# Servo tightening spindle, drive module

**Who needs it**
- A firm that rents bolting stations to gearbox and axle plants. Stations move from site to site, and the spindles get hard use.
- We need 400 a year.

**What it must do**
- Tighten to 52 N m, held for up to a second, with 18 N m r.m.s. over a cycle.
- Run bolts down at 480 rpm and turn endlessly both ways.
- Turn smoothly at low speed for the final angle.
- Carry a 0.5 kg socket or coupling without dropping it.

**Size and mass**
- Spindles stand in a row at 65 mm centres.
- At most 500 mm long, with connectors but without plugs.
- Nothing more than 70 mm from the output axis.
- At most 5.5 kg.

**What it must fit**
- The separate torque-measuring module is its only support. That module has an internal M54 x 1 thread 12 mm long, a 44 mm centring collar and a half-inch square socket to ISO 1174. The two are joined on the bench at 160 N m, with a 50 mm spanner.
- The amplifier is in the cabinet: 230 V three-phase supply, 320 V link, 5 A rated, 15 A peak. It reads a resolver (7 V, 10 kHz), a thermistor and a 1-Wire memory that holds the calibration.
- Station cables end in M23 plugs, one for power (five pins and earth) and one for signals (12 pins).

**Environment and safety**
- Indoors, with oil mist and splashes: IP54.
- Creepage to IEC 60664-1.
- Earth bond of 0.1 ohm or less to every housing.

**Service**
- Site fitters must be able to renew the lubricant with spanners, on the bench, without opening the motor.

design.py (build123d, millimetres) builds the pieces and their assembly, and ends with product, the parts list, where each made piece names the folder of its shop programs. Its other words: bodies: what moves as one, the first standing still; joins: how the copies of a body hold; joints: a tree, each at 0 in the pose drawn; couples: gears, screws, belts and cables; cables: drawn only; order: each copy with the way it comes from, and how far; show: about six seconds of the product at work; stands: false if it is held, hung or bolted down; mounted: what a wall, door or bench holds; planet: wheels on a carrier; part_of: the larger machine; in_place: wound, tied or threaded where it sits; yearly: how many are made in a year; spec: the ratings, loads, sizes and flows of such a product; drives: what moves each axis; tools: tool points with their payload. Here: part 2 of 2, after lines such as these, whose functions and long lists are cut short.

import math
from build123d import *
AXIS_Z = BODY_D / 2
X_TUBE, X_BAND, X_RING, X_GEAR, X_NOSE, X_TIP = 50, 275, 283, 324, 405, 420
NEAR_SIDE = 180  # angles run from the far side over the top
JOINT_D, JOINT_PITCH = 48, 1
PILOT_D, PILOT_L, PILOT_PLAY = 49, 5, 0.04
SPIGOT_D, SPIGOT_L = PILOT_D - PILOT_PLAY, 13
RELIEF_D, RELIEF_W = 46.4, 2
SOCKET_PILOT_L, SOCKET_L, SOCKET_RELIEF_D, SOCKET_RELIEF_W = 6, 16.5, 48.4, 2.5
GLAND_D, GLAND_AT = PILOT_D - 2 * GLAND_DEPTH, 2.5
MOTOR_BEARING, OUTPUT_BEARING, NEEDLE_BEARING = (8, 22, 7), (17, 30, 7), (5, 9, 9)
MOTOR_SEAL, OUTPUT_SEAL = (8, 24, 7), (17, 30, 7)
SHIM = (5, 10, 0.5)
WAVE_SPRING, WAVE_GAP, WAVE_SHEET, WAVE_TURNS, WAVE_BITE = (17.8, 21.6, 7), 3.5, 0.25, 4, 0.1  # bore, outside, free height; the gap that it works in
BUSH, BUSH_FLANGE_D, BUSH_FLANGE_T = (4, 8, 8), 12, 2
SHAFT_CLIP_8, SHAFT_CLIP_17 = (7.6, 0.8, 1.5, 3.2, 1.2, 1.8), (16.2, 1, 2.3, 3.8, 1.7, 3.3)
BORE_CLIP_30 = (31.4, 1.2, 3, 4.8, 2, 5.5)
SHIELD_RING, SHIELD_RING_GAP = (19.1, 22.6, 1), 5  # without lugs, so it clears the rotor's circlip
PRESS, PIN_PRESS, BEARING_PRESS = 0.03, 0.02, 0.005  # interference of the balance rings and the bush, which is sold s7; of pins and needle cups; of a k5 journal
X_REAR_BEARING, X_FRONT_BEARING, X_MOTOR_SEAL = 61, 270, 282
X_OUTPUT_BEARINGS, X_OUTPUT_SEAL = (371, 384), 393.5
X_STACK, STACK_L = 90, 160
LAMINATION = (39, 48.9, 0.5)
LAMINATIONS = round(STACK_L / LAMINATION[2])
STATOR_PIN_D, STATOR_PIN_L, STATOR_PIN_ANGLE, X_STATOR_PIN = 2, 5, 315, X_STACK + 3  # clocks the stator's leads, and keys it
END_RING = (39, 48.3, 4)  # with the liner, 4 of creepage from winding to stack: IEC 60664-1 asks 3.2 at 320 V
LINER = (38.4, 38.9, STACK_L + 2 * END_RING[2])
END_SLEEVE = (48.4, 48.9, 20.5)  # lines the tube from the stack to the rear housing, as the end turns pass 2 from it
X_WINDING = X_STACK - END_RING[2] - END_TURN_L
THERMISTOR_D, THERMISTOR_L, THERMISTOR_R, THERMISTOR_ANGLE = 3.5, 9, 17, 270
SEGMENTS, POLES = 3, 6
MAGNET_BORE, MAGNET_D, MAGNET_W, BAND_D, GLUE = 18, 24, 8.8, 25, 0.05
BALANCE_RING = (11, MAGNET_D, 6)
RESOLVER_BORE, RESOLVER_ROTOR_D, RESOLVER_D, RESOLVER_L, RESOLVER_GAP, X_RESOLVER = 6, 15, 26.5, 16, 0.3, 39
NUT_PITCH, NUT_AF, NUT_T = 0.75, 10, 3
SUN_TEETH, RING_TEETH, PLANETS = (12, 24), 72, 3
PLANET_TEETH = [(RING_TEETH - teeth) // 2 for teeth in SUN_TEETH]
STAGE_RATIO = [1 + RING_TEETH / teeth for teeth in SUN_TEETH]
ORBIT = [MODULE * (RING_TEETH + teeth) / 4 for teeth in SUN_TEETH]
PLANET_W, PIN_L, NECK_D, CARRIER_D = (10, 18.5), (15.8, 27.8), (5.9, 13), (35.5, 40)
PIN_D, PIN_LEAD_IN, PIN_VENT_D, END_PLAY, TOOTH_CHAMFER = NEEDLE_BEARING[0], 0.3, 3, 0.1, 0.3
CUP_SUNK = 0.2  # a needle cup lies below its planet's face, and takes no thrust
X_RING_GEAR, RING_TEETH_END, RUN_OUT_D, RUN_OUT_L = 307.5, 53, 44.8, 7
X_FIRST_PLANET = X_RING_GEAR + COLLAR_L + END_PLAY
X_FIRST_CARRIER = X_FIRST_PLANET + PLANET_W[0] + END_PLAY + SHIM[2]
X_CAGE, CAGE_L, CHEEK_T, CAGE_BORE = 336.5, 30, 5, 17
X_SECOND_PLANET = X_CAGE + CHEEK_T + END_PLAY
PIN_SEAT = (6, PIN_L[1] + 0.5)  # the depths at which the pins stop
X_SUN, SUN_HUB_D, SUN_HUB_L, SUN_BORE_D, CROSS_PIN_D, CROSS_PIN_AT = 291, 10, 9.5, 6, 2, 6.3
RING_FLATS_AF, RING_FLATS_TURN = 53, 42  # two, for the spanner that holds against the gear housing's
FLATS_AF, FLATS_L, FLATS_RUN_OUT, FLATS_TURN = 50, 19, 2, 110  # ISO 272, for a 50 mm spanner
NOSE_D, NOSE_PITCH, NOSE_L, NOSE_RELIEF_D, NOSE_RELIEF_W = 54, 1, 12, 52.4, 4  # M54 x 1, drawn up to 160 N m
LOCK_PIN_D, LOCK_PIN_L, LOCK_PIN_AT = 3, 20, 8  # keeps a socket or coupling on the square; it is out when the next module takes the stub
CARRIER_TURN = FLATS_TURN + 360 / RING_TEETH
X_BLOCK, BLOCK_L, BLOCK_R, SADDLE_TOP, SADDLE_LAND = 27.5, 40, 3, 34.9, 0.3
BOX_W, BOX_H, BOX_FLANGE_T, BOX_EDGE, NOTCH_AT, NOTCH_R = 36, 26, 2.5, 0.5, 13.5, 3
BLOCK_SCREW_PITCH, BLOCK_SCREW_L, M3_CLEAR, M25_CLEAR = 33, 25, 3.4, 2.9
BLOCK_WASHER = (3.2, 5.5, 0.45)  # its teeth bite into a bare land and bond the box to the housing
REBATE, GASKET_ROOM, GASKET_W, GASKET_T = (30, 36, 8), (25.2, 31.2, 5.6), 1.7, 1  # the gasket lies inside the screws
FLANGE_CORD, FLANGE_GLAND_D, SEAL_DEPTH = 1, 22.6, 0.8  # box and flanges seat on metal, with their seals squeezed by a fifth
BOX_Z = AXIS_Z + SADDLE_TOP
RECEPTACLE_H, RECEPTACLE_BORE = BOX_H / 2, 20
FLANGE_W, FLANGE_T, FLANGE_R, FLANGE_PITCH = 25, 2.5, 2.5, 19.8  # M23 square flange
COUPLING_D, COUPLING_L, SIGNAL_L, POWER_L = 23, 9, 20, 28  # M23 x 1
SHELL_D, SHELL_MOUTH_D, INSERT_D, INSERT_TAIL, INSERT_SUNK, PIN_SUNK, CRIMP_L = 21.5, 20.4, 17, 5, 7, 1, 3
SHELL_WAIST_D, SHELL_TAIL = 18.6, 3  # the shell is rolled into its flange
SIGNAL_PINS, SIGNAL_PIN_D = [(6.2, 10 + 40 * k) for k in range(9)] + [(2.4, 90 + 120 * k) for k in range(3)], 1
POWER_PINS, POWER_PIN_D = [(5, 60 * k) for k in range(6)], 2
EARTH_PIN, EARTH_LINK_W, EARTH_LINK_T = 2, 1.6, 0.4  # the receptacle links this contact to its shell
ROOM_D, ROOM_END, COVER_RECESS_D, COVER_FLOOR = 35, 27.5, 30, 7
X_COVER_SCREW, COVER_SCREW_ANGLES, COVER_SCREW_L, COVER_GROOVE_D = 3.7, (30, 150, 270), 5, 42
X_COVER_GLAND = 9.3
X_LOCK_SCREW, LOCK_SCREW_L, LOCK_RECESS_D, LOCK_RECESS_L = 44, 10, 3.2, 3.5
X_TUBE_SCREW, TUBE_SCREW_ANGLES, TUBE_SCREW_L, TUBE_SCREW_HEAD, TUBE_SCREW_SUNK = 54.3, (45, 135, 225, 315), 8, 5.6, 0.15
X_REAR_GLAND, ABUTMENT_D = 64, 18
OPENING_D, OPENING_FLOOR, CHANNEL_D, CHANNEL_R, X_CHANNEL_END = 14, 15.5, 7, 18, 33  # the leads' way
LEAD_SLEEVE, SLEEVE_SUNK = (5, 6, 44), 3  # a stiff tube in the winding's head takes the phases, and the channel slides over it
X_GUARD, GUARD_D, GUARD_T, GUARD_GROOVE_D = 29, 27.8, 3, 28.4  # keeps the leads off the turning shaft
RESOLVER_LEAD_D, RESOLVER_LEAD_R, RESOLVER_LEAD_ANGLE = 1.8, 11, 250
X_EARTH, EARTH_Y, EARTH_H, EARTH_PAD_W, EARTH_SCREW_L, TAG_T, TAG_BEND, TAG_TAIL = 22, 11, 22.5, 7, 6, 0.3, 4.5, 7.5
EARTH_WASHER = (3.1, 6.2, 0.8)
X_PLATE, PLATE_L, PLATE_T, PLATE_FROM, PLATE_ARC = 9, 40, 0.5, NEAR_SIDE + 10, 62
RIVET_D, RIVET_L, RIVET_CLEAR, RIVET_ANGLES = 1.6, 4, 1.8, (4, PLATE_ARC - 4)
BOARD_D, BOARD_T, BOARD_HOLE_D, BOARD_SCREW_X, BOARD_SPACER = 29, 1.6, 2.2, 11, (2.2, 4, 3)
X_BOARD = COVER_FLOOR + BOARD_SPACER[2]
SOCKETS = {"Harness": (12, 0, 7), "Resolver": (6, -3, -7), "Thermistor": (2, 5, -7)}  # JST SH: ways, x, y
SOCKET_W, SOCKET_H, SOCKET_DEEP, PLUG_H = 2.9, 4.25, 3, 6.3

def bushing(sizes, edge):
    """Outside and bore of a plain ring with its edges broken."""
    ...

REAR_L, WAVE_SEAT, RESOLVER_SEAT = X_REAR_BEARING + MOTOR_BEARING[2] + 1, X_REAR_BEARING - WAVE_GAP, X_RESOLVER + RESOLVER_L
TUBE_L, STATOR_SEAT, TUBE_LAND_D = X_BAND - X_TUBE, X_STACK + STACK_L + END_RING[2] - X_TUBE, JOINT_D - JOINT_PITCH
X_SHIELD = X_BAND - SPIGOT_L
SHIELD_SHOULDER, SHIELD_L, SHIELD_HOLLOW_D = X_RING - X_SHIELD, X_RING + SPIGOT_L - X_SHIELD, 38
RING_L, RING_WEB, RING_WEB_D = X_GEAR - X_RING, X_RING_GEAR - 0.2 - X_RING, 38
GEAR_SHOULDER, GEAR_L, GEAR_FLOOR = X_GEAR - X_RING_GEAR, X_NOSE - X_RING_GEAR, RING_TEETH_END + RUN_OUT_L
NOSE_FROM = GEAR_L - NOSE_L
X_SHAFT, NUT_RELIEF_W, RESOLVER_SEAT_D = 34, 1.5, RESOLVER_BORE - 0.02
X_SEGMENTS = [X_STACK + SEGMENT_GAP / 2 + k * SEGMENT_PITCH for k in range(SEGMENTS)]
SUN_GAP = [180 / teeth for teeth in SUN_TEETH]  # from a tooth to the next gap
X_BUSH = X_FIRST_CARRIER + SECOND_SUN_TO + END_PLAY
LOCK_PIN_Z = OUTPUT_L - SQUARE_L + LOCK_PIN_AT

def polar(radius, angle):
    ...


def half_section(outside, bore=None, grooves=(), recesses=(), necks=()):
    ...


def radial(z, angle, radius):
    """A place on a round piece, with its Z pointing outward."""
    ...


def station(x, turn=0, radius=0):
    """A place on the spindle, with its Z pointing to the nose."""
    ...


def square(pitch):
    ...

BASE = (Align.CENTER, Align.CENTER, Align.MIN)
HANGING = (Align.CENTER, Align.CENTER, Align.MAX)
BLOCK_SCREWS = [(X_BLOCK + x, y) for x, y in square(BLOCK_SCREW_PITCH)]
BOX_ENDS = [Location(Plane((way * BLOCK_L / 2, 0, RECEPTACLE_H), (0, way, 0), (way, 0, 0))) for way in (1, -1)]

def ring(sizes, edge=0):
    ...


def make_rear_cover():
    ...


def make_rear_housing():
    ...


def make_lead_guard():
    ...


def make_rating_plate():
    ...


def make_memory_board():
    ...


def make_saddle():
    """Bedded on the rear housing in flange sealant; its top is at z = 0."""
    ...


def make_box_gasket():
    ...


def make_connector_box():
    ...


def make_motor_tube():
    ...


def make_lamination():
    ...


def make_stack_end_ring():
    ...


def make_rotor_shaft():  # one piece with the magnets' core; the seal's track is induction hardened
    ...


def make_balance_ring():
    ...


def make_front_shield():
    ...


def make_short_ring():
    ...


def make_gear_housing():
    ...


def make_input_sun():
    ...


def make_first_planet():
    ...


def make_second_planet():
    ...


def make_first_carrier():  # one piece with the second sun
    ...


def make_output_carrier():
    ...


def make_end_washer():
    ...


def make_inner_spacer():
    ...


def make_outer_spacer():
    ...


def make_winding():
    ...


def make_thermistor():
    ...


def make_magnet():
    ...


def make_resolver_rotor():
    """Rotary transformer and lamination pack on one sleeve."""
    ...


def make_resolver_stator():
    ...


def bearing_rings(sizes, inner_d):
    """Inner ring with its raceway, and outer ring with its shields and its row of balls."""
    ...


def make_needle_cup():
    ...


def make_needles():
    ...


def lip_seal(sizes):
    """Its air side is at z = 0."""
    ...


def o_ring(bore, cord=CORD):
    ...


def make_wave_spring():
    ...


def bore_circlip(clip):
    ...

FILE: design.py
def shaft_circlip(clip):
    groove, thickness, width, lug, hole, gap = clip
    inner, across = groove / 2, gap / 2 + hole
    down = math.sqrt((inner + lug - hole) ** 2 - across**2)
    with BuildPart() as circlip:
        with BuildSketch():
            with Locations((0, 0.2 * width)):
                Circle(inner + 0.8 * width)
            with Locations((-across, -0.6 * inner), (across, -0.6 * inner)):
                Rectangle(2 * hole, inner + lug, align=(Align.CENTER, Align.MAX))
            Circle(inner + lug, mode=Mode.INTERSECT)
            Circle(inner, mode=Mode.SUBTRACT)
            Rectangle(gap, inner + 2 * lug, align=(Align.CENTER, Align.MAX), mode=Mode.SUBTRACT)
            with Locations((-across, -down), (across, -down)):
                Circle(hole / 2, mode=Mode.SUBTRACT)
        extrude(amount=thickness)
    return circlip.part


def snap_ring(sizes, gap):
    with BuildPart() as snap:
        revolve(half_section(*bushing(sizes, 0)), Axis.Z)
        with PolarLocations(sizes[1] / 2, 1, 45):
            Box(gap, gap, sizes[2], align=BASE, mode=Mode.SUBTRACT)
    return snap.part


def make_earth_washer():
    with BuildPart() as washer:
        revolve(half_section(*bushing(EARTH_WASHER, 0)), Axis.Z)
        with Locations((EARTH_WASHER[1] / 2, 0, EARTH_WASHER[2] / 2)):
            Box(EARTH_WASHER[1], 0.25, 3 * EARTH_WASHER[2], rotation=(30, 0, 0), mode=Mode.SUBTRACT)
    return washer.part


def make_bush():
    bore, outside, length = BUSH
    with BuildPart() as bush:
        revolve(half_section([(outside + PRESS, BUSH_FLANGE_T - length, 0.2), (outside + PRESS, 0), (BUSH_FLANGE_D, 0), (BUSH_FLANGE_D, BUSH_FLANGE_T, 0.2)],
                             [(bore, BUSH_FLANGE_T - length, 0.2), (bore, BUSH_FLANGE_T, 0.2)]), Axis.Z)
    return bush.part


def roller(length):
    with BuildPart() as pin:
        Cylinder(PIN_D / 2, length, align=BASE)
        fillet(pin.edges().filter_by(GeomType.CIRCLE), 0.8)
    return pin.part


def make_spring_pin():
    sprung = CROSS_PIN_D + 0.12  # it springs against the hole
    with BuildPart() as pin:
        revolve(half_section([(sprung, -SUN_HUB_D, 0.2), (sprung, 0, 0.2)], [(1.3, -SUN_HUB_D), (1.3, 0)]), Axis.Z)
        Box(0.24, CROSS_PIN_D, SUN_HUB_D, align=(Align.CENTER, Align.MAX, Align.MAX), mode=Mode.SUBTRACT)
    return pin.part


def grooved_pin(d, length, head_d, head_h):
    with BuildPart() as pin:
        with BuildSketch(Plane.XZ):
            with BuildLine():
                TangentArc((0, head_h), (head_d / 2, 0), tangent=(1, 0))
                Polyline((head_d / 2, 0), (d / 2, 0), (d / 2, 0.5 - length), (d / 2 - 0.2, -length), (0, -length), (0, head_h))
            make_face()
        revolve(axis=Axis.Z)
    return pin.part


def make_locking_pin():
    """A slotted spring pin, with its middle at z = 0."""
    sprung, end = LOCK_PIN_D + PRESS, LOCK_PIN_L / 2
    with BuildPart() as pin:
        revolve(half_section([(sprung, -end, 0.3), (sprung, end, 0.3)], [(1.8, -end), (1.8, end)]), Axis.Z)
        Box(0.4, LOCK_PIN_D, LOCK_PIN_L, align=(Align.CENTER, Align.MAX, Align.CENTER), mode=Mode.SUBTRACT)
    return pin.part


def socket_screw(profile, key, key_depth):
    with BuildPart() as screw:
        revolve(half_section(profile), Axis.Z)
        with BuildSketch(Plane.XY.offset(profile[-1][1])):
            RegularPolygon(key / 2, 6, major_radius=False)
        extrude(amount=-key_depth, mode=Mode.SUBTRACT)
    return screw.part


def make_block_screw():
    return socket_screw([(3, -BLOCK_SCREW_L, 0.35), (3, 0), (5.5, 0), (5.5, 3, 0.3)], 2.5, 1.65)


def make_tube_screw():
    return socket_screw([(2.5, -TUBE_SCREW_L, 0.25), (2.5, (2.5 - TUBE_SCREW_HEAD) / 2), (TUBE_SCREW_HEAD, 0)], 1.5, 1.1)


def set_screw(length):
    return socket_screw([(3, -length, 0.35), (3, 0)], 1.5, 1.95)


def pan_screw(d, length, head_d, head_h):
    with BuildPart() as screw:
        revolve(half_section([(d, -length, 0.12 * d), (d, 0), (head_d, 0), (head_d, head_h)]), Axis.Z)
        fillet(screw.edges().sort_by(Axis.Z)[-1], 0.55 * head_h)
        with BuildSketch(Plane.XY.offset(head_h)):
            Rectangle(0.55 * head_d, 0.2 * d)
            Rectangle(0.2 * d, 0.55 * head_d)
        extrude(amount=-0.55 * head_h, mode=Mode.SUBTRACT)
    return screw.part


def make_nut():
    with BuildPart() as nut:
        with BuildSketch():
            RegularPolygon(NUT_AF / 2, 6, major_radius=False)
            Circle(RESOLVER_BORE / 2, mode=Mode.SUBTRACT)
        extrude(amount=NUT_T)
        revolve(half_section([(NUT_AF + 2, 0, 1), (NUT_AF + 2, NUT_T, 1)]), Axis.Z, mode=Mode.INTERSECT)
    return nut.part


def make_earth_tag():
    with BuildPart() as tag:
        with BuildSketch():
            Circle(2.75)
            Rectangle(TAG_BEND, 3, align=(Align.MIN, Align.CENTER))
            Circle(1.6, mode=Mode.SUBTRACT)
        extrude(amount=TAG_T)
        with BuildSketch(Plane.YZ.offset(TAG_BEND - TAG_T / 2)):
            Rectangle(3, TAG_TAIL - 1.5, align=(Align.CENTER, Align.MIN))
            with Locations((0, TAG_TAIL - 1.5)):
                Circle(1.5)
                Circle(0.7, mode=Mode.SUBTRACT)
        extrude(amount=TAG_T)
    return tag.part


def make_receptacle_flange():
    with BuildPart() as flange:
        with BuildSketch():
            RectangleRounded(FLANGE_W, FLANGE_W, FLANGE_R)
            Circle(SHELL_WAIST_D / 2, mode=Mode.SUBTRACT)
            with Locations(square(FLANGE_PITCH)):
                Circle(M25_CLEAR / 2, mode=Mode.SUBTRACT)
        extrude(amount=FLANGE_T)
    return flange.part


def receptacle_shell(length):
    """The barrel with its M23 x 1 coupling thread; the flange's back is at z = 0."""
    thread_from, spigot_d = length - COUPLING_L, RECEPTACLE_BORE - 0.1
    outside = [(spigot_d, -SHELL_TAIL, 0.4), (spigot_d, FLANGE_T), (SHELL_D, FLANGE_T), (SHELL_D, thread_from - 0.6), (COUPLING_D, thread_from), (COUPLING_D, length, 0.5)]
    bore = [(INSERT_D, -SHELL_TAIL), (INSERT_D, length - INSERT_SUNK), (SHELL_MOUTH_D, length - INSERT_SUNK), (SHELL_MOUTH_D, length)]
    with BuildPart() as shell:
        revolve(half_section(outside, bore, [(SHELL_WAIST_D, 0, FLANGE_T)]), Axis.Z)
        with BuildSketch(Plane.XZ):
            with Locations([(COUPLING_D / 2 + 0.9, thread_from + k + 0.7) for k in range(COUPLING_L - 1)]):
                Circle(1)
        revolve(axis=Axis.Z, mode=Mode.SUBTRACT)
    return shell.part


def receptacle_insert(length, pins, pin_d):
    face = length - INSERT_SUNK + 1
    outside = [(INSERT_D, -INSERT_TAIL), (SHELL_WAIST_D, -SHELL_TAIL), (INSERT_D, -SHELL_TAIL), (INSERT_D, face - 1), (SHELL_MOUTH_D, face - 1), (SHELL_MOUTH_D, length - 0.5)]
    bore = [(0, -INSERT_TAIL), (0, face), (SHELL_MOUTH_D - 1.6, face), (SHELL_MOUTH_D - 1.6, length - 0.5)]
    with BuildPart() as insert:
        revolve(half_section(outside, bore), Axis.Z)
        with Locations((0, SHELL_MOUTH_D / 2 - 1, face)):
            Box(1.6, 1.4, INSERT_SUNK - 2, align=BASE)  # the plug's key
        with Locations([polar(*pin) for pin in pins]):
            Hole(pin_d / 2, length)
    return insert.part


def make_earth_link():
    """Reaches from the earth contact to the shell, inside the insert."""
    radius, angle = POWER_PINS[EARTH_PIN]
    with BuildPart() as link:
        with BuildSketch():
            with PolarLocations(radius, 1, angle):
                Rectangle(INSERT_D, EARTH_LINK_W, align=(Align.MIN, Align.CENTER))
                Circle(POWER_PIN_D / 2, mode=Mode.SUBTRACT)
            Circle(INSERT_D / 2, mode=Mode.INTERSECT)
        extrude(amount=EARTH_LINK_T)
    return link.part


def make_power_insert():
    whole, link = receptacle_insert(POWER_L, POWER_PINS, POWER_PIN_D), make_earth_link()
    with BuildPart() as insert:
        add(whole)
        add(link, mode=Mode.SUBTRACT)
    return insert.part


def contact(length, pin_d):
    """The insert holds it between its crimp barrel and a collar."""
    tail, face, collar_d = -INSERT_TAIL - CRIMP_L, length - INSERT_SUNK + 1, pin_d + 0.8
    with BuildPart() as pin:
        revolve(half_section([(collar_d, tail), (collar_d, -INSERT_TAIL), (pin_d, -INSERT_TAIL), (pin_d, face), (collar_d, face), (pin_d, face + 0.6), (pin_d, length - PIN_SUNK, pin_d / 4)]), Axis.Z)
    return pin.part


def board_socket(ways):
    with BuildPart() as header:
        Box(ways + 2, SOCKET_W, SOCKET_H, align=BASE)
        with Locations((0, 0.15, SOCKET_H)):
            Box(ways + 1, SOCKET_W - 1, SOCKET_DEEP, align=HANGING, mode=Mode.SUBTRACT)  # off centre, so the plug goes in one way only
    return header.part


def board_plug(ways):
    """Its shoulder is at z = 0."""
    with BuildPart() as plug:
        Box(ways + 1.8, SOCKET_W - 0.1, PLUG_H - SOCKET_H, align=BASE)
        with Locations((0, 0.15, 0)):
            Box(ways + 1 + PRESS, SOCKET_W - 1 + PRESS, SOCKET_DEEP, align=HANGING)
    return plug.part


# ---- Where the pieces stand
PLANET_ANGLES = [CARRIER_TURN + k * 360 / PLANETS for k in range(PLANETS)]
SUN_TURN, SECOND_SUN_TURN = [CARRIER_TURN - gap for gap in SUN_GAP]
AT_BOX = Pos(X_BLOCK, 0, BOX_Z)
AT_SIGNAL, AT_POWER = [AT_BOX * end for end in BOX_ENDS]
AT_EARTH = Pos(X_EARTH, EARTH_Y, AXIS_Z + EARTH_H)
AT_SOCKET = {name: station(X_BOARD + BOARD_T) * Pos(x, y, 0) for name, (_, x, y) in SOCKETS.items()}
NEEDLE_ROWS = [(X_FIRST_PLANET + (PLANET_W[0] - NEEDLE_BEARING[2]) / 2, ORBIT[0]), (X_SECOND_PLANET + CUP_SUNK, ORBIT[1]),
               (X_SECOND_PLANET + PLANET_W[1] - CUP_SUNK - NEEDLE_BEARING[2], ORBIT[1])]
X_O_RINGS = [X_REAR_GLAND, X_BAND - GLAND_AT, X_RING + GLAND_AT, X_GEAR - GLAND_AT]

if __name__ == "__main__":
    lamination, end_ring, magnet, balance_ring = make_lamination(), make_stack_end_ring(), make_magnet(), make_balance_ring()
    first_planet, second_planet, needle_cup, needles = make_first_planet(), make_second_planet(), make_needle_cup(), make_needles()
    first_pin, second_pin, shim = roller(PIN_L[0]), roller(PIN_L[1]), ring((SHIM[0] + 0.06, *SHIM[1:]))
    motor_inner, motor_outer = bearing_rings(MOTOR_BEARING, 12.5)
    output_inner, output_outer = bearing_rings(OUTPUT_BEARING, 21.2)
    joint_ring, flange_ring, flange, rivet, board_spacer = o_ring(46), o_ring(RECEPTACLE_BORE, FLANGE_CORD), make_receptacle_flange(), grooved_pin(RIVET_D, RIVET_L, 2.8, 1), ring(BOARD_SPACER, 0.2)
    signal_pin, power_pin = contact(SIGNAL_L, SIGNAL_PIN_D), contact(POWER_L, POWER_PIN_D)
    block_screw, block_washer, tube_screw, cover_screw = make_block_screw(), ring(BLOCK_WASHER), make_tube_screw(), set_screw(COVER_SCREW_L)
    flange_screw, board_screw = pan_screw(2.5, 8, 5, 2.1), pan_screw(2, 8, 4, 1.6)
    assembly = Compound(children=[
        station(X_TUBE) * make_motor_tube(),  # Motor tube-1
        station(0) * make_rear_housing(),  # Rear housing-1
        station(0) * make_rear_cover(),  # Rear cover-1
        station(X_SHIELD) * make_front_shield(),  # Front shield-1
        station(X_RING, RING_FLATS_TURN) * make_short_ring(),  # Short ring-1
        station(X_RING_GEAR, FLATS_TURN) * make_gear_housing(),  # Gear housing-1
        station(X_PLATE, PLATE_FROM) * make_rating_plate(),  # Rating plate-1
        *[station(0) * radial(X_PLATE + PLATE_L / 2, PLATE_FROM + a, AXIS_Z + PLATE_T) * rivet for a in RIVET_ANGLES],  # Plate rivet
        *[station(0) * radial(X_TUBE_SCREW, a, AXIS_Z - TUBE_SCREW_SUNK) * tube_screw for a in TUBE_SCREW_ANGLES],  # Tube screw
        *[station(0) * radial(X_COVER_SCREW, a, COVER_GROOVE_D / 2 + COVER_SCREW_L) * cover_screw for a in COVER_SCREW_ANGLES],  # Cover screw
        station(X_COVER_GLAND) * o_ring(32),  # Cover O-ring-1
        *[station(x) * joint_ring for x in X_O_RINGS],  # Joint O-ring
        AT_BOX * make_saddle(),  # Saddle-1
        AT_BOX * Pos(0, 0, -(SEAL_DEPTH + GASKET_T) / 2) * make_box_gasket(),  # Box gasket-1
        AT_BOX * make_connector_box(),  # Connector box-1
        *[Pos(x, y, BOX_Z + BOX_FLANGE_T) * block_washer for x, y in BLOCK_SCREWS],  # Block washer
        *[Pos(x, y, BOX_Z + BOX_FLANGE_T + BLOCK_WASHER[2]) * block_screw for x, y in BLOCK_SCREWS],  # Block screw
        *[place * Pos(0, 0, -SEAL_DEPTH / 2) * flange_ring for place in (AT_SIGNAL, AT_POWER)],  # Flange O-ring
        AT_SIGNAL * flange,  # Signal flange-1
        AT_SIGNAL * receptacle_shell(SIGNAL_L),  # Signal shell-1
        AT_SIGNAL * receptacle_insert(SIGNAL_L, SIGNAL_PINS, SIGNAL_PIN_D),  # Signal insert-1
        *[AT_SIGNAL * Pos(*polar(*pin)) * signal_pin for pin in SIGNAL_PINS],  # Signal contact
        AT_POWER * flange,  # Power flange-1
        AT_POWER * receptacle_shell(POWER_L),  # Power shell-1
        AT_POWER * make_power_insert(),  # Power insert-1
        AT_POWER * make_earth_link(),  # Earth link-1
        *[AT_POWER * Pos(*polar(*pin)) * power_pin for pin in POWER_PINS],  # Power contact
        *[place * Pos(x, y, FLANGE_T) * flange_screw for place in (AT_SIGNAL, AT_POWER) for x, y in square(FLANGE_PITCH)],  # Flange screw
        AT_EARTH * make_earth_tag(),  # Earth tag-1
        AT_EARTH * Pos(0, 0, TAG_T) * make_earth_washer(),  # Earth washer-1
        AT_EARTH * Pos(0, 0, TAG_T + EARTH_WASHER[2]) * pan_screw(3, EARTH_SCREW_L, 5.6, 2.4),  # Earth screw-1
        station(X_CHANNEL_END, 90, CHANNEL_R) * ring(LEAD_SLEEVE),  # Lead sleeve-1
        station(X_GUARD, RESOLVER_LEAD_ANGLE) * make_lead_guard(),  # Lead guard-1
        station(X_BOARD) * make_memory_board(),  # Memory board-1
        *[station(COVER_FLOOR, a, BOARD_SCREW_X) * board_spacer for a in (0, 180)],  # Board spacer
        *[station(X_BOARD + BOARD_T, a, BOARD_SCREW_X) * board_screw for a in (0, 180)],  # Board screw
        AT_SOCKET["Harness"] * board_socket(SOCKETS["Harness"][0]),  # Harness socket-1
        AT_SOCKET["Resolver"] * board_socket(SOCKETS["Resolver"][0]),  # Resolver socket-1
        AT_SOCKET["Thermistor"] * board_socket(SOCKETS["Thermistor"][0]),  # Thermistor socket-1
        AT_SOCKET["Harness"] * Pos(0, 0, SOCKET_H) * board_plug(SOCKETS["Harness"][0]),  # Harness plug-1
        AT_SOCKET["Resolver"] * Pos(0, 0, SOCKET_H) * board_plug(SOCKETS["Resolver"][0]),  # Resolver plug-1
        AT_SOCKET["Thermistor"] * Pos(0, 0, SOCKET_H) * board_plug(SOCKETS["Thermistor"][0]),  # Thermistor plug-1
        station(X_RESOLVER) * make_resolver_stator(),  # Resolver stator-1
        station(X_RESOLVER) * make_resolver_rotor(),  # Resolver rotor-1
        station(X_RESOLVER - NUT_T) * make_nut(),  # Resolver nut-1
        station(0) * radial(X_LOCK_SCREW, NEAR_SIDE, RESOLVER_D / 2 + LOCK_SCREW_L) * set_screw(LOCK_SCREW_L),  # Resolver screw-1
        *[station(X_STACK + k * LAMINATION[2], STATOR_PIN_ANGLE) * lamination for k in range(LAMINATIONS)],  # Lamination
        *[station(x, STATOR_PIN_ANGLE) * end_ring for x in (X_STACK - END_RING[2], X_STACK + STACK_L)],  # Stack end ring
        station(0) * radial(X_STATOR_PIN, STATOR_PIN_ANGLE, AXIS_Z) * grooved_pin(STATOR_PIN_D, STATOR_PIN_L, 3.6, 1.2),  # Stator pin-1
        station(X_STACK - END_RING[2]) * ring(LINER),  # Stator liner-1
        station(X_STACK - END_SLEEVE[2]) * ring(END_SLEEVE),  # End sleeve-1
        station(X_WINDING) * make_winding(),  # Stator winding-1
        station(X_WINDING, THERMISTOR_ANGLE, THERMISTOR_R) * make_thermistor(),  # Thermistor-1
        station(X_SHAFT, SUN_TURN) * make_rotor_shaft(),  # Rotor shaft-1
        *[station(x, SUN_TURN + (k + 0.5) * 360 / POLES) * magnet for x in X_SEGMENTS for k in range(POLES)],  # Rotor magnet
        station(X_STACK) * ring((MAGNET_D, BAND_D, STACK_L)),  # Rotor band-1
        *[station(x) * balance_ring for x in (X_STACK - BALANCE_RING[2], X_STACK + STACK_L)],  # Balance ring
        *[station(x) * motor_inner for x in (X_REAR_BEARING, X_FRONT_BEARING)],  # Motor bearing inner
        *[station(x) * motor_outer for x in (X_REAR_BEARING, X_FRONT_BEARING)],  # Motor bearing outer
        station(WAVE_SEAT - WAVE_BITE) * make_wave_spring(),  # Wave spring-1
        station(X_FRONT_BEARING + MOTOR_BEARING[2]) * snap_ring(SHIELD_RING, SHIELD_RING_GAP),  # Shield circlip-1
        station(X_FRONT_BEARING + MOTOR_BEARING[2]) * shaft_circlip(SHAFT_CLIP_8),  # Rotor circlip-1
        station(X_MOTOR_SEAL) * lip_seal(MOTOR_SEAL),  # Motor seal-1
        station(X_SUN, SUN_TURN) * make_input_sun(),  # Input sun-1
        station(X_SUN, SUN_TURN) * radial(CROSS_PIN_AT, 0, SUN_HUB_D / 2) * make_spring_pin(),  # Sun pin-1
        station(X_RING_GEAR) * make_end_washer(),  # End washer-1
        station(X_FIRST_CARRIER, SECOND_SUN_TURN) * make_first_carrier(),  # First carrier-1
        station(X_CAGE, CARRIER_TURN) * make_output_carrier(),  # Output carrier-1
        station(X_CAGE, CARRIER_TURN) * radial(LOCK_PIN_Z, 0, 0) * make_locking_pin(),  # Locking pin-1
        station(X_BUSH + BUSH_FLANGE_T) * Rot(180, 0, 0) * make_bush(),  # Pilot bush-1
        *[station(X_FIRST_PLANET, a, ORBIT[0]) * first_planet for a in PLANET_ANGLES],  # First planet
        *[station(X_SECOND_PLANET, a, ORBIT[1]) * second_planet for a in PLANET_ANGLES],  # Second planet
        *[station(X_FIRST_CARRIER + PIN_SEAT[0] - PIN_L[0], a, ORBIT[0]) * first_pin for a in PLANET_ANGLES],  # First pin
        *[station(X_CAGE + PIN_SEAT[1] - PIN_L[1], a, ORBIT[1]) * second_pin for a in PLANET_ANGLES],  # Second pin
        *[station(x, a, orbit) * needle_cup for x, orbit in NEEDLE_ROWS for a in PLANET_ANGLES],  # Needle cup
        *[station(x, a, orbit) * needles for x, orbit in NEEDLE_ROWS for a in PLANET_ANGLES],  # Needle cage
        *[station(X_FIRST_CARRIER - SHIM[2], a, ORBIT[0]) * shim for a in PLANET_ANGLES],  # Planet shim
        *[station(x) * output_inner for x in X_OUTPUT_BEARINGS],  # Output bearing inner
        *[station(x) * output_outer for x in X_OUTPUT_BEARINGS],  # Output bearing outer
        station(X_OUTPUT_BEARINGS[0] + OUTPUT_BEARING[2]) * make_inner_spacer(),  # Inner spacer-1
        station(X_OUTPUT_BEARINGS[0] + OUTPUT_BEARING[2]) * make_outer_spacer(),  # Outer spacer-1
        station(X_OUTPUT_BEARINGS[0] - BORE_CLIP_30[1]) * bore_circlip(BORE_CLIP_30),  # Housing circlip-1
        station(X_OUTPUT_BEARINGS[1] + OUTPUT_BEARING[2]) * shaft_circlip(SHAFT_CLIP_17),  # Output circlip-1
        station(X_OUTPUT_SEAL + OUTPUT_SEAL[2]) * Rot(180, 0, 0) * lip_seal(OUTPUT_SEAL),  # Output seal-1
    ])


# ---- The product
def copies(name, count, first=1):
    return [f"{name}-{k}" for k in range(first, first + count)]


def made(name, material, finish, **more):
    return {name: {"folder": name.lower().replace(" ", "_"), "material": material, "finish": finish, **more}}


def bought(name, sold_as, material=None, finish=None, grams=None, **more):
    return {name: {key: value for key, value in {"bought": sold_as, "material": material, "finish": finish, "grams": grams, **more}.items() if value}}


def thread(male, d, pitch, z0, z1):
    return {"male": male, "d": d, "pitch": pitch, "from": [0, 0, z0], "to": [0, 0, z1]}


def put(names, way, travel, **more):
    return {"put": [names] if isinstance(names, str) else names, "from": list(way), "travel": travel, **more}


def group(name, first, *steps):
    return {"group": name, "steps": [{"put": [first] if isinstance(first, str) else first}, *steps]}


def outward(angle):
    return (0, *polar(1, angle))


def hinge(name, on, moves, x, angle=0, radius=0):
    y, z = polar(radius, angle)
    return {"name": name, "type": "hinge", "on": on, "moves": moves, "at": [x, y, AXIS_Z + z], "axis": [1, 0, 0]}


def lead(d, finish, *points):
    """A lead through (x, y, height above the axis), each with its direction where one is given."""
    return {"d": d, "finish": finish, "through": [["frame", [x, y, AXIS_Z + h], *way] for x, y, h, *way in points]}


FRONT, REAR, FAR, NEAR, UP, DOWN = (1, 0, 0), (-1, 0, 0), (0, 1, 0), (0, -1, 0), (0, 0, 1), (0, 0, -1)
ALUMINIUM, ALLOY_STEEL, GEAR_STEEL, BAR_STEEL = "aluminium 6061-T6", "alloy steel 42CrMo4", "case-hardening steel 16MnCr5", "free-cutting steel 11SMnPb30"
PLAIN_STEEL = "steel C45"
SIGNAL = "M23 flange receptacle, signal, 12 pins, 160 V 7 A"
POWER = "M23 flange receptacle, power, 5 pins and earth linked to the shell, 630 V 28 A"
RESOLVER = "frameless resolver size 10, 26.5 x 16, bore 6, 7 V 10 kHz"
NEEDLE = "drawn cup needle bearing HK0509, 5 x 9 x 9"
MOTOR_RATED, MOTOR_PEAK, MOTOR_RPM, EFFICIENCY = 0.73, 2.19, 13500, 0.9
RATIO = math.prod(STAGE_RATIO)
PLANET_RATIO = [-RING_TEETH / teeth for teeth in PLANET_TEETH]
STACK = ["Stack end ring-1", *copies("Lamination", LAMINATIONS), "Stack end ring-2"]
PINS_H = BOX_Z + RECEPTACLE_H - AXIS_Z
X_POWER_TAIL, X_SIGNAL_TAIL = [X_BLOCK + way * (BLOCK_L / 2 - INSERT_TAIL - CRIMP_L) for way in (-1, 1)]
X_PLUGS, X_LOOPS, X_HARNESS = X_BOARD + BOARD_T + PLUG_H, 22.5, 26
POWER_LEAD_D, X_COIL, COIL_R, COIL_H, COIL_PITCH = 1.8, 29.5, 6.5, 40, 2.6


def power_tail(k):
    y, h = polar(*POWER_PINS[k])
    return (X_POWER_TAIL, -y, PINS_H + h, REAR)


def coil(y, pitch, height=COIL_H):
    """One spare turn in the box, which starts and ends going up."""
    return [(X_COIL + polar(COIL_R, 90 * k)[0], y + k * pitch / 4, height + polar(COIL_R, 90 * k)[1], way) for k, way in enumerate((UP, REAR, DOWN, FRONT, UP))]


def phase_lead(finish, lane, *points):
    """Along its lane (y, height) in the sleeve, and on through the points."""
    return lead(POWER_LEAD_D, finish, (X_WINDING + SLEEVE_SUNK, *lane, REAR), (X_CHANNEL_END, *lane, REAR), *points)


def plug_top(name, way):
    return (X_PLUGS, *SOCKETS[name][1:], way)


product = {
    "name": "Inline servo tightening spindle",
    "yearly": 400,
    "part_of": "tightening station",
    "stands": False,
    "mounted": ["Gear housing-1"],
    "pieces": {
        **made("Motor tube", ALUMINIUM, "black paint", threads=[thread(False, JOINT_D, JOINT_PITCH, TUBE_L - SOCKET_L + SOCKET_RELIEF_W, TUBE_L - SOCKET_PILOT_L)]),
        **made("Rear housing", ALUMINIUM, "black paint"),
        **made("Rear cover", ALUMINIUM, "black paint"),

        **made("Front shield", PLAIN_STEEL, "black paint", threads=[thread(True, JOINT_D, JOINT_PITCH, 0, SPIGOT_L - PILOT_L - RELIEF_W), thread(True, JOINT_D, JOINT_PITCH, SHIELD_SHOULDER + PILOT_L + RELIEF_W, SHIELD_L)]),
        **made("Short ring", ALLOY_STEEL, "black paint", threads=[thread(False, JOINT_D, JOINT_PITCH, SOCKET_PILOT_L, SOCKET_L - SOCKET_RELIEF_W), thread(False, JOINT_D, JOINT_PITCH, RING_WEB + SOCKET_RELIEF_W, RING_L - SOCKET_PILOT_L)]),
        **made("Gear housing", ALLOY_STEEL, "blackened steel", threads=[thread(True, JOINT_D, JOINT_PITCH, 0, GEAR_SHOULDER - PILOT_L - RELIEF_W), thread(True, NOSE_D, NOSE_PITCH, NOSE_FROM, GEAR_L)]),
        **made("Rating plate", "aluminium 5052-H32", "aluminium"),
        **made("Saddle", ALUMINIUM, "black paint"),
        **made("Connector box", ALUMINIUM, "black paint"),
        **made("Box gasket", "rubber NBR", "black rubber"),
        **made("Lead guard", "rubber NBR", "black rubber"),
        **made("Memory board", "FR4", "green"),
        **made("Lamination", "electrical steel M400-50A", "grey steel"),
        **made("Stack end ring", "PET", "white plastic"),
        **made("Rotor shaft", ALLOY_STEEL, "steel"),
        **made("Balance ring", "brass C360", "brass"),
        **made("Input sun", GEAR_STEEL, "steel"),
        **made("First planet", GEAR_STEEL, "steel"),
        **made("Second planet", GEAR_STEEL, "steel"),
        **made("First carrier", GEAR_STEEL, "steel"),
        **made("Output carrier", ALLOY_STEEL, "#625a48 steel"),
        **made("End washer", "spring steel", "steel"),
        **made("Inner spacer", BAR_STEEL, "steel"),
        **made("Outer spacer", BAR_STEEL, "steel"),
        **bought("Stator winding", "slotless brushless motor stator winding, potted over all its copper, 3 phases, 18 coils, 320 V, 15 A peak, 0.73 N m", "copper", "copper", 510),
        **bought("Stator liner", "aramid paper insulating tube 38.9 x 0.25", "aramid paper", "cream plastic", 4),
        **bought("End sleeve", "aramid paper insulating tube 48.9 x 0.25, cut to 20.5", "aramid paper", "cream plastic", 0.7),
        **bought("Thermistor", "PTC thermistor 130 C, DIN 44081, bead and lead double sleeved: reinforced insulation, tested at 4 kV", "epoxy", "blue plastic", 0.1),
        **bought("Rotor magnet", "neodymium arc magnet N42SH, 24 x 18 x 8.8 x 53.1, motor rotor pole", "neodymium", "nickel", 10.9),
        **bought("Rotor band", "aramid roving in epoxy resin", "aramid", "#c9a93a plastic", 8.5),
        **bought("Resolver stator", RESOLVER, "steel", "steel", 32),
        **bought("Resolver rotor", RESOLVER, "steel", "copper", 14),
        **bought("Motor bearing inner", "BEARING 608"),
        **bought("Motor bearing outer", "BEARING 608"),
        **bought("Output bearing inner", "BEARING 6903"),
        **bought("Output bearing outer", "BEARING 6903"),
        **bought("Needle cup", NEEDLE, "case-hardened sheet steel", "bright steel", 1.1),
        **bought("Needle cage", NEEDLE, "bearing steel 100Cr6 needles in a steel cage", "bright steel", 0.9),
        **bought("First pin", "needle roller NRB 5 x 15.8 G2, gauge 0/-0.002, DIN 5402-3", "bearing steel 100Cr6, hardened, 60 HRC", "ground steel", 2.4),
        **bought("Second pin", "needle roller NRB 5 x 27.8 G2, gauge 0/-0.002, DIN 5402-3", "bearing steel 100Cr6, hardened, 60 HRC", "ground steel", 4.3),
        **bought("Planet shim", "shim ring 5 x 10 x 0.5, steel, DIN 988", "steel strip, cold rolled", "steel", 0.23),
        **bought("Pilot bush", "flanged sintered bush 4 x 8 x 8, flange 12 x 2", "sintered bronze SINT-A50, oil-soaked", "bronze", 2.8),
        **bought("Sun pin", "slotted spring pin ISO 8752 2 x 10, heavy duty, 2.82 kN", "spring steel", "oiled spring steel", 0.15, flexible=True),
        **bought("Wave spring", "crest-to-crest wave spring for bearing 608, 21.6 x 17.8 x 0.25, 4 turns, free height 7, 9.4 N/mm, 33 N at 3.5", "spring steel", "bright steel", 0.9, flexible=True),
        **bought("Locking pin", "slotted spring pin ISO 8752 3 x 20, heavy duty, 6.32 kN", "spring steel", "oiled spring steel", 0.7, flexible=True),
        **bought("Shield circlip", "bore snap ring circlip SB 22, groove 22.6 x 1.1", "spring steel", "blackened spring steel", 0.8, flexible=True),
        **bought("Housing circlip", "bore circlip DIN 472 30 x 1.2, groove 31.4 x 1.3", "spring steel", "blackened spring steel", 2, flexible=True),
        **bought("Rotor circlip", "shaft circlip DIN 471 8 x 0.8, groove 7.6 x 0.9", "spring steel", "blackened spring steel", 0.24, flexible=True),
        **bought("Output circlip", "shaft circlip DIN 471 17 x 1, groove 16.2 x 1.1", "spring steel", "blackened spring steel", 0.83, flexible=True),
        **bought("Motor seal", "rotary shaft seal 8 x 24 x 7, type A, FKM", "rubber FKM", "brown rubber", 6),
        **bought("Output seal", "rotary shaft seal 17 x 30 x 7, type A, nbr", "rubber", "black rubber", 7.4),
        **bought("Joint O-ring", "ORING 46x1.5"),
        **bought("Cover O-ring", "ORING 32x1.5"),
        **bought("Flange O-ring", "ORING 20x1"),
        **bought("Lead sleeve", "epoxy glass insulating tube 5 x 6, 4 kV, cut to 44", "epoxy glass laminate", "#9aa860 plastic", 0.7),
        **bought("Signal flange", SIGNAL, "zinc", "black paint", 5),
        **bought("Signal shell", SIGNAL, "brass", "nickel", 17),
        **bought("Signal insert", SIGNAL, "PBT-GF30 V0", "black plastic", 6),
        **bought("Signal contact", SIGNAL, "brass", "silver", 0.2),
        **bought("Power flange", POWER, "zinc", "black paint", 5),
        **bought("Power shell", POWER, "brass", "nickel", 26),
        **bought("Power insert", POWER, "PBT-GF30 V0", "black plastic", 8),
        **bought("Power contact", POWER, "brass", "silver", 0.9),
        **bought("Earth link", POWER, "brass", "silver"),
        **{piece: entry for name, (ways, _, _) in SOCKETS.items() for piece, entry in {
            **bought(f"{name} socket", f"JST SH header BM{ways:02}B-SRSS-TB, {ways} ways, 50 V 1 A", "polyamide", "cream plastic", 0.02 * ways),
            **bought(f"{name} plug", f"JST SH plug SHR-{ways:02}V-S, {ways} ways, 50 V 1 A", "PBT", "white plastic", 0.02 * ways)}.items()},
        **bought("Board spacer", "round spacer M2 x 3, bore 2.2, outside 4, nylon", "pa6", "natural white nylon", 0.03),
        **bought("Earth tag", "solder tag M3, tail bent up 90 deg", "brass, tinned", "tinned", 0.1),
        **bought("Earth washer", "spring lock washer M3, DIN 127 B, 3.1 x 6.2 x 0.8", "spring steel", "zinc steel", 0.114),
        **bought("Plate rivet", "grooved pin 1.6 x 4, round head, steel, ISO 8746", "mild steel", "zinc steel", 0.09),
        **bought("Stator pin", "grooved pin 2 x 5, round head, steel, ISO 8746", "mild steel", "zinc steel", 0.17),
        **bought("Block washer", "serrated lock washer M3 for cap screws, 3.2 x 5.5 x 0.45", "spring steel", "zinc steel", 0.05),
        **bought("Block screw", "ISO4762 M3x25", finish="black zinc steel"),
        **bought("Flange screw", "ISO7045 M2.5x8", finish="blackened steel"),
        **bought("Tube screw", "ISO10642 M2.5x8", finish="blackened steel"),
        **bought("Cover screw", "ISO4026 M3x5", finish="blackened steel"),
        **bought("Resolver screw", "ISO4026 M3x10", finish="blackened steel"),
        **bought("Board screw", "ISO7045 M2x8"),
        **bought("Earth screw", "ISO7045 M3x6"),
        **bought("Resolver nut", "ISO4035 M6x0.75"),
    },
    "bodies": {
        "frame": ["Motor tube-1"],
        "output": ["Output carrier-1", "Pilot bush-1", *copies("Second pin", PLANETS), *copies("Needle cage", 2 * PLANETS, 4), "Locking pin-1",
                   *copies("Output bearing inner", 2), "Inner spacer-1", "Output circlip-1"],
        "first carrier": ["First carrier-1", *copies("First pin", PLANETS), *copies("Needle cage", PLANETS), *copies("Planet shim", PLANETS)],
        "rotor": ["Rotor shaft-1", *copies("Rotor magnet", SEGMENTS * POLES), "Rotor band-1", *copies("Balance ring", 2),
                  *copies("Motor bearing inner", 2), "Rotor circlip-1", "Resolver rotor-1", "Resolver nut-1", "Input sun-1", "Sun pin-1"],
        **{f"first planet {k}": [f"First planet-{k}", f"Needle cup-{k}"] for k in (1, 2, 3)},
        **{f"second planet {k}": [f"Second planet-{k}", f"Needle cup-{k + 3}", f"Needle cup-{k + 6}"] for k in (1, 2, 3)},
    },
    "joins": [
        *[[a, b, "glue"] for a, b in zip(STACK, STACK[1:])],  # the strip has a bonding varnish
        *[[name, "Motor tube-1", "glue"] for name in STACK[1:-1]], ["Stator pin-1", "Motor tube-1", "press"],  # the epoxy seals the pin too
        *[["Stator liner-1", name, "glue"] for name in STACK],
        ["End sleeve-1", "Stack end ring-1", "glue"], ["End sleeve-1", "Motor tube-1", "glue"],
        ["Stator winding-1", "Stator liner-1", "glue"], ["Thermistor-1", "Stator winding-1", "glue"], ["Lead sleeve-1", "Stator winding-1", "glue"],
        *[[name, "Rotor shaft-1", "press"] for name in copies("Balance ring", 2) + copies("Motor bearing inner", 2) + ["Sun pin-1"]],
        *[[name, "Rotor shaft-1", "glue"] for name in copies("Rotor magnet", SEGMENTS * POLES)],
        *[["Rotor band-1", name, "glue"] for name in copies("Rotor magnet", SEGMENTS * POLES)], ["Sun pin-1", "Input sun-1", "press"],
        *[[name, "First carrier-1", "press"] for name in copies("First pin", PLANETS)],
        *[[name, "Output carrier-1", "press"] for name in copies("Second pin", PLANETS) + copies("Output bearing inner", 2) + ["Pilot bush-1"]],
        *[[f"Needle cup-{k}", f"First planet-{k}", "press"] for k in (1, 2, 3)],
        *[[f"Needle cup-{k + row}", f"Second planet-{k}", "press"] for k in (1, 2, 3) for row in (3, 6)],
        ["Motor seal-1", "Front shield-1", "press"], ["Output seal-1", "Gear housing-1", "press"], ["Locking pin-1", "Output carrier-1", "press"],
        # The housing joints carry the motor's 2 N m, and are drawn up to 50. Their thread lock is of medium strength in the tube, and of
        # low strength in the short ring, which opens cold: with a spanner on each set of flats to grease the gears, with one to reach the motor.
        ["Front shield-1", "Motor tube-1", "glue"], ["Short ring-1", "Front shield-1", "glue"], ["Gear housing-1", "Short ring-1", "glue"],
        # removable thread lock holds the resolver's nut and screw, and seals the screw's hole; the other screws, but for the earth's, have a drop too
        ["Resolver nut-1", "Rotor shaft-1", "glue"], ["Resolver screw-1", "Rear housing-1", "glue"],
        ["Saddle-1", "Rear housing-1", "glue"],  # flange sealant that stays soft; the block screws carry the load
        *[[name, "Rear housing-1", "press"] for name in copies("Plate rivet", 2)],
        *[[f"{name} socket-1", "Memory board-1", "solder"] for name in SOCKETS],
        *[[f"{name} plug-1", f"{name} socket-1", "press"] for name in SOCKETS],  # a friction lock that unplugs by hand
    ],
    "joints": [
        hinge("output", "frame", "output", X_OUTPUT_BEARINGS[1]),
        hinge("first carrier", "frame", "first carrier", X_BUSH),  # it floats on its planets, with its pilot in the output's bush
        hinge("rotor", "frame", "rotor", X_FRONT_BEARING),
        *[hinge(f"first planet {k}", "first carrier", f"first planet {k}", X_FIRST_PLANET + PLANET_W[0] / 2, a, ORBIT[0]) for k, a in enumerate(PLANET_ANGLES, 1)],
        *[hinge(f"second planet {k}", "output", f"second planet {k}", X_SECOND_PLANET + PLANET_W[1] / 2, a, ORBIT[1]) for k, a in enumerate(PLANET_ANGLES, 1)],
    ],
    "couples": [
        *[{"follows": f"second planet {k}", "drive": "output", "ratio": PLANET_RATIO[1], "between": [f"Second planet-{k}", "Gear housing-1"], "planet": True} for k in (1, 2, 3)],
        {"follows": "first carrier", "drive": "output", "ratio": STAGE_RATIO[1], "between": ["First carrier-1", "Second planet-1"], "planet": True},
        *[{"follows": f"first planet {k}", "drive": "first carrier", "ratio": PLANET_RATIO[0], "between": [f"First planet-{k}", "Gear housing-1"], "planet": True} for k in (1, 2, 3)],
        {"follows": "rotor", "drive": "first carrier", "ratio": STAGE_RATIO[0], "between": ["Input sun-1", "First planet-1"], "planet": True},
    ],
    "drives": [{"joint": "output", "by": ["Stator winding-1", "Rotor magnet-1"], "rated": round(MOTOR_RATED * RATIO * EFFICIENCY), "peak": round(MOTOR_PEAK * RATIO * EFFICIENCY),
                "speed": round(6 * MOTOR_RPM / RATIO), "brake": False}],
    "tools": [{"on": "Output carrier-1", "at": [X_TIP, 0, AXIS_Z], "payload_kg": 0.5}],
    # The amplifier, its supplies, their fuses and the two-channel stop that cuts the motor's power stand in the cabinet.
    # Motor: amplifier, 320 V link, 5 A rated, 15 A peak; power receptacle (28 A); three 1 mm2 PTFE leads of 600 V to the winding.
    # Earth: power receptacle; 1 mm2 lead to the tag on the rear housing; on to the other housings through their bare spigots and threads.
    #   The box is bonded twice: from the earth contact by its link, shell and flange, and from the housing by four screws on serrated washers.
    #   The flanges' backs are plated and lie on bare seats, and the saddle's bare top lies on the box's bare foot. Each is tested to 0.1 ohm.
    # Resolver: 7 V 10 kHz 50 mA and two sense inputs; signal pins 1 to 6; harness, board, resolver lead.
    # Tool memory: 1-Wire, which the controller's line driver feeds with 5 V 4 mA over up to 30 m; signal pins 7 and 8; harness, board.
    # Screen: signal pin 9, earthed in the cabinet only; the harness's screen and the board's pour. Pin 10 is free.
    # Thermistor: 15 V 1 mA trip input; signal pins 11 and 12; harness, board, thermistor lead.
    # The signals are kept from the 320 V by reinforced insulation at the thermistor, and by the harness's screen and 600 V jacket.
    # There is no brake or fan, and no lead crosses a joint.
    # Each power lead has a spare turn, and reaches 50 or more out of the box to be crimped; the signal leads reach out of the housing to the cover.
    "cables": [
        phase_lead("red plastic", (0, CHANNEL_R - 1.2), (25.6, -0.8, 24.5, UP), *coil(-2.6, -COIL_PITCH), (29, -5, PINS_H, REAR), power_tail(0)),
        phase_lead("white plastic", (-1, CHANNEL_R + 0.6), (27, -2.9, 24.5, (0, -0.4, 1)), (31.3, -6.6, 32, (1, -0.3, 1)), *coil(-7.6, -COIL_PITCH), (28, -6.5, PINS_H + 4, (-1, 0.5, 0.2)), power_tail(1)),
        phase_lead("blue plastic", (1, CHANNEL_R + 0.6), (27.2, 1.9, 24.5, UP), *coil(2.6, COIL_PITCH), (29, 5, PINS_H, REAR), power_tail(3)),
        lead(POWER_LEAD_D, "green plastic", (X_EARTH + TAG_BEND, EARTH_Y, EARTH_H + TAG_TAIL, UP), *coil(11, -COIL_PITCH, COIL_H + 5), (28, 5.5, PINS_H + 4.3, (-1, -0.4, 0)), power_tail(EARTH_PIN)),
        lead(2.6, "grey plastic", plug_top("Harness", FRONT), (X_HARNESS, 8, 7, FAR), (X_HARNESS, 16, -1, DOWN), (X_HARNESS, 7.5, -9, NEAR), (X_HARNESS, -3, 0, UP),
             (22.6, 0.8, 22, UP), (23, 0.5, 33, UP), (X_SIGNAL_TAIL, 0, PINS_H, FRONT)),
        lead(RESOLVER_LEAD_D, "black plastic", *[(x, *polar(RESOLVER_LEAD_R, RESOLVER_LEAD_ANGLE), REAR) for x in (X_RESOLVER, X_GUARD + 0.5)],
             (X_LOOPS + 1, -9.5, -8, (0, -1, 0.6)), (X_LOOPS + 1, -15, 0, UP), (X_LOOPS + 1, -9.5, 5.5, FAR), (X_LOOPS + 1, -3.7, -1, DOWN), plug_top("Resolver", REAR)),
        lead(1.4, "yellow plastic", (X_WINDING, *polar(THERMISTOR_R, THERMISTOR_ANGLE), REAR), (ROOM_END + 1, *polar(THERMISTOR_R - 1, THERMISTOR_ANGLE), REAR),
             (X_LOOPS, 6, -14.5, (0, 1, 0.4)), (X_LOOPS - 1, 15.5, -2, UP), (X_LOOPS - 1, 10.5, 3.5, NEAR), (X_LOOPS, 5, -2, DOWN), plug_top("Thermistor", REAR)),
    ],
    "order": [
        # the sheets are dropped onto a mandrel with a blade in their notch, and baked as one stack; the same blade clocks the winding
        group("stator", STACK[0], *[put(name, FRONT, 5) for name in STACK[1:]],
              put("Stator liner-1", REAR, 175), put("Stator winding-1", REAR, 185), put("End sleeve-1", REAR, 25), put("Thermistor-1", REAR, 12), put("Lead sleeve-1", REAR, 10)),
        group("shield", "Front shield-1", put(["Motor bearing inner-2", "Motor bearing outer-2"], FRONT, 30), put("Shield circlip-1", FRONT, 25),
              put("Joint O-ring-2", REAR, 15), put("Joint O-ring-3", FRONT, 15)),
        group("rotor", "Rotor shaft-1", put("Balance ring-2", FRONT, 55), put("Balance ring-1", REAR, 60),
              *[put(name, outward(SUN_TURN + (k + 0.5) * 360 / POLES), 15) for k, name in enumerate(copies("Rotor magnet", SEGMENTS * POLES))],
              {"put": ["Rotor band-1"], "in_place": "wound"},
              # here it is balanced on its journals, in the planes of its two rings, to ISO 21940 G2.5: 1 g mm, or 2 N at full speed
              put(["Motor bearing inner-1", "Motor bearing outer-1"], REAR, 40),
              put("@shield", FRONT, 45), put("Rotor circlip-1", FRONT, 25), put("Motor seal-1", FRONT, 25), put("Input sun-1", FRONT, 15), put("Sun pin-1", outward(SUN_TURN), 30)),
        group("rear", "Rear housing-1", put("Joint O-ring-1", FRONT, 10), put("Wave spring-1", FRONT, 15)),  # grease keeps the spring in its bore
        group("box", "Connector box-1", put("Flange O-ring-1", FRONT, 5),
              put(["Signal flange-1", "Signal shell-1", "Signal insert-1", *copies("Signal contact", len(SIGNAL_PINS))], FRONT, 15), put(copies("Flange screw", 4), FRONT, 30)),
        group("board", "Memory board-1", put([f"{name} socket-1" for name in SOCKETS], FRONT, 5)),
        *[group(f"first planet {k}", f"First planet-{k}", put([f"Needle cup-{k}", f"Needle cage-{k}"], REAR, 12)) for k in (1, 2, 3)],
        *[group(f"second planet {k}", f"Second planet-{k}", put([f"Needle cup-{k + 3}", f"Needle cage-{k + 3}"], REAR, 12), put([f"Needle cup-{k + 6}", f"Needle cage-{k + 6}"], FRONT, 12)) for k in (1, 2, 3)],
        group("first stage", "First carrier-1", put(copies("First pin", PLANETS), REAR, 10), put(copies("Planet shim", PLANETS), REAR, 15), *[put(f"@first planet {k}", REAR, 15) for k in (1, 2, 3)]),
        group("second stage", "Output carrier-1", put("Pilot bush-1", REAR, 40),
              *[step for k, a in enumerate(PLANET_ANGLES, 1) for step in (put(f"@second planet {k}", outward(a), 20), put(f"Second pin-{k}", REAR, 35))]),
        # built nose down; gears and needle bearings are packed with grease as they go in, and the short ring shuts them in
        group("gear unit", "Gear housing-1", put(["Output bearing inner-2", "Output bearing outer-2"], REAR, 95), put("Outer spacer-1", REAR, 85), put("Inner spacer-1", REAR, 85),
              put(["Output bearing inner-1", "Output bearing outer-1"], REAR, 70), put("Housing circlip-1", REAR, 65), put("@second stage", REAR, 120),
              put("Output circlip-1", FRONT, 35), put("Output seal-1", FRONT, 30), put("@first stage", REAR, 60),
              put("End washer-1", REAR, 10), put("Joint O-ring-4", REAR, 20), put("Short ring-1", REAR, 25)),
        {"put": ["Motor tube-1"]}, put("Stator pin-1", outward(STATOR_PIN_ANGLE), 8), put("@stator", REAR, 215), put("@rotor", FRONT, 250), put("@rear", REAR, 45),
        *[put(f"Tube screw-{k}", outward(a), 12) for k, a in enumerate(TUBE_SCREW_ANGLES, 1)],
        put("Resolver rotor-1", REAR, 60), put("Resolver nut-1", REAR, 45), put("Resolver stator-1", REAR, 60), put("Resolver screw-1", outward(NEAR_SIDE), 18), put("Lead guard-1", REAR, 35),
        put("Earth tag-1", UP, 10), put("Earth washer-1", UP, 10), put("Earth screw-1", UP, 15), put("Saddle-1", UP, 25), put("Box gasket-1", UP, 5), put("@box", UP, 10),
        put(copies("Block washer", 4), UP, 30), put(copies("Block screw", 4), UP, 55),
        # the power leads are drawn out of the box, crimped, and clicked into the insert
        put("Flange O-ring-2", REAR, 10), put(["Power flange-1", "Power shell-1", "Power insert-1", "Earth link-1", *copies("Power contact", len(POWER_PINS))], REAR, 20),
        put(copies("Flange screw", 4, 5), REAR, 40),
        # the cover is held just behind the housing while the three leads are plugged in
        group("cover", "Rear cover-1", put("Cover O-ring-1", FRONT, 10), put(copies("Board spacer", 2), FRONT, 10), put("@board", FRONT, 10),
              put(copies("Board screw", 2), FRONT, 15), put([f"{name} plug-1" for name in SOCKETS], FRONT, 8)),
        put("@cover", REAR, 25), *[put(f"Cover screw-{k}", outward(a), 10) for k, a in enumerate(COVER_SCREW_ANGLES, 1)],
        put("@gear unit", FRONT, 40),
        put("Rating plate-1", outward(PLATE_FROM + PLATE_ARC / 2), 10), *[put(f"Plate rivet-{k}", outward(PLATE_FROM + a), 8) for k, a in enumerate(RIVET_ANGLES, 1)],
        put("Locking pin-1", outward(CARRIER_TURN), 25),
    ],
    "show": [{"move": {"output": 1080}, "seconds": 2.5, "steady": True}, {"move": {"output": 1200}, "seconds": 1}, {"move": {"output": 1290}, "seconds": 1.5}, {"move": {"output": 1260}, "seconds": 1}],
    "spec": {
        "grams": 4300,
        "volts": 230, "ip": 54,
        "mates": [["Gear housing-1", "M54x1"]],
        "loads": [{"joint": "output", "newton_metres": round(MOTOR_PEAK * RATIO * EFFICIENCY)}],
    },
}
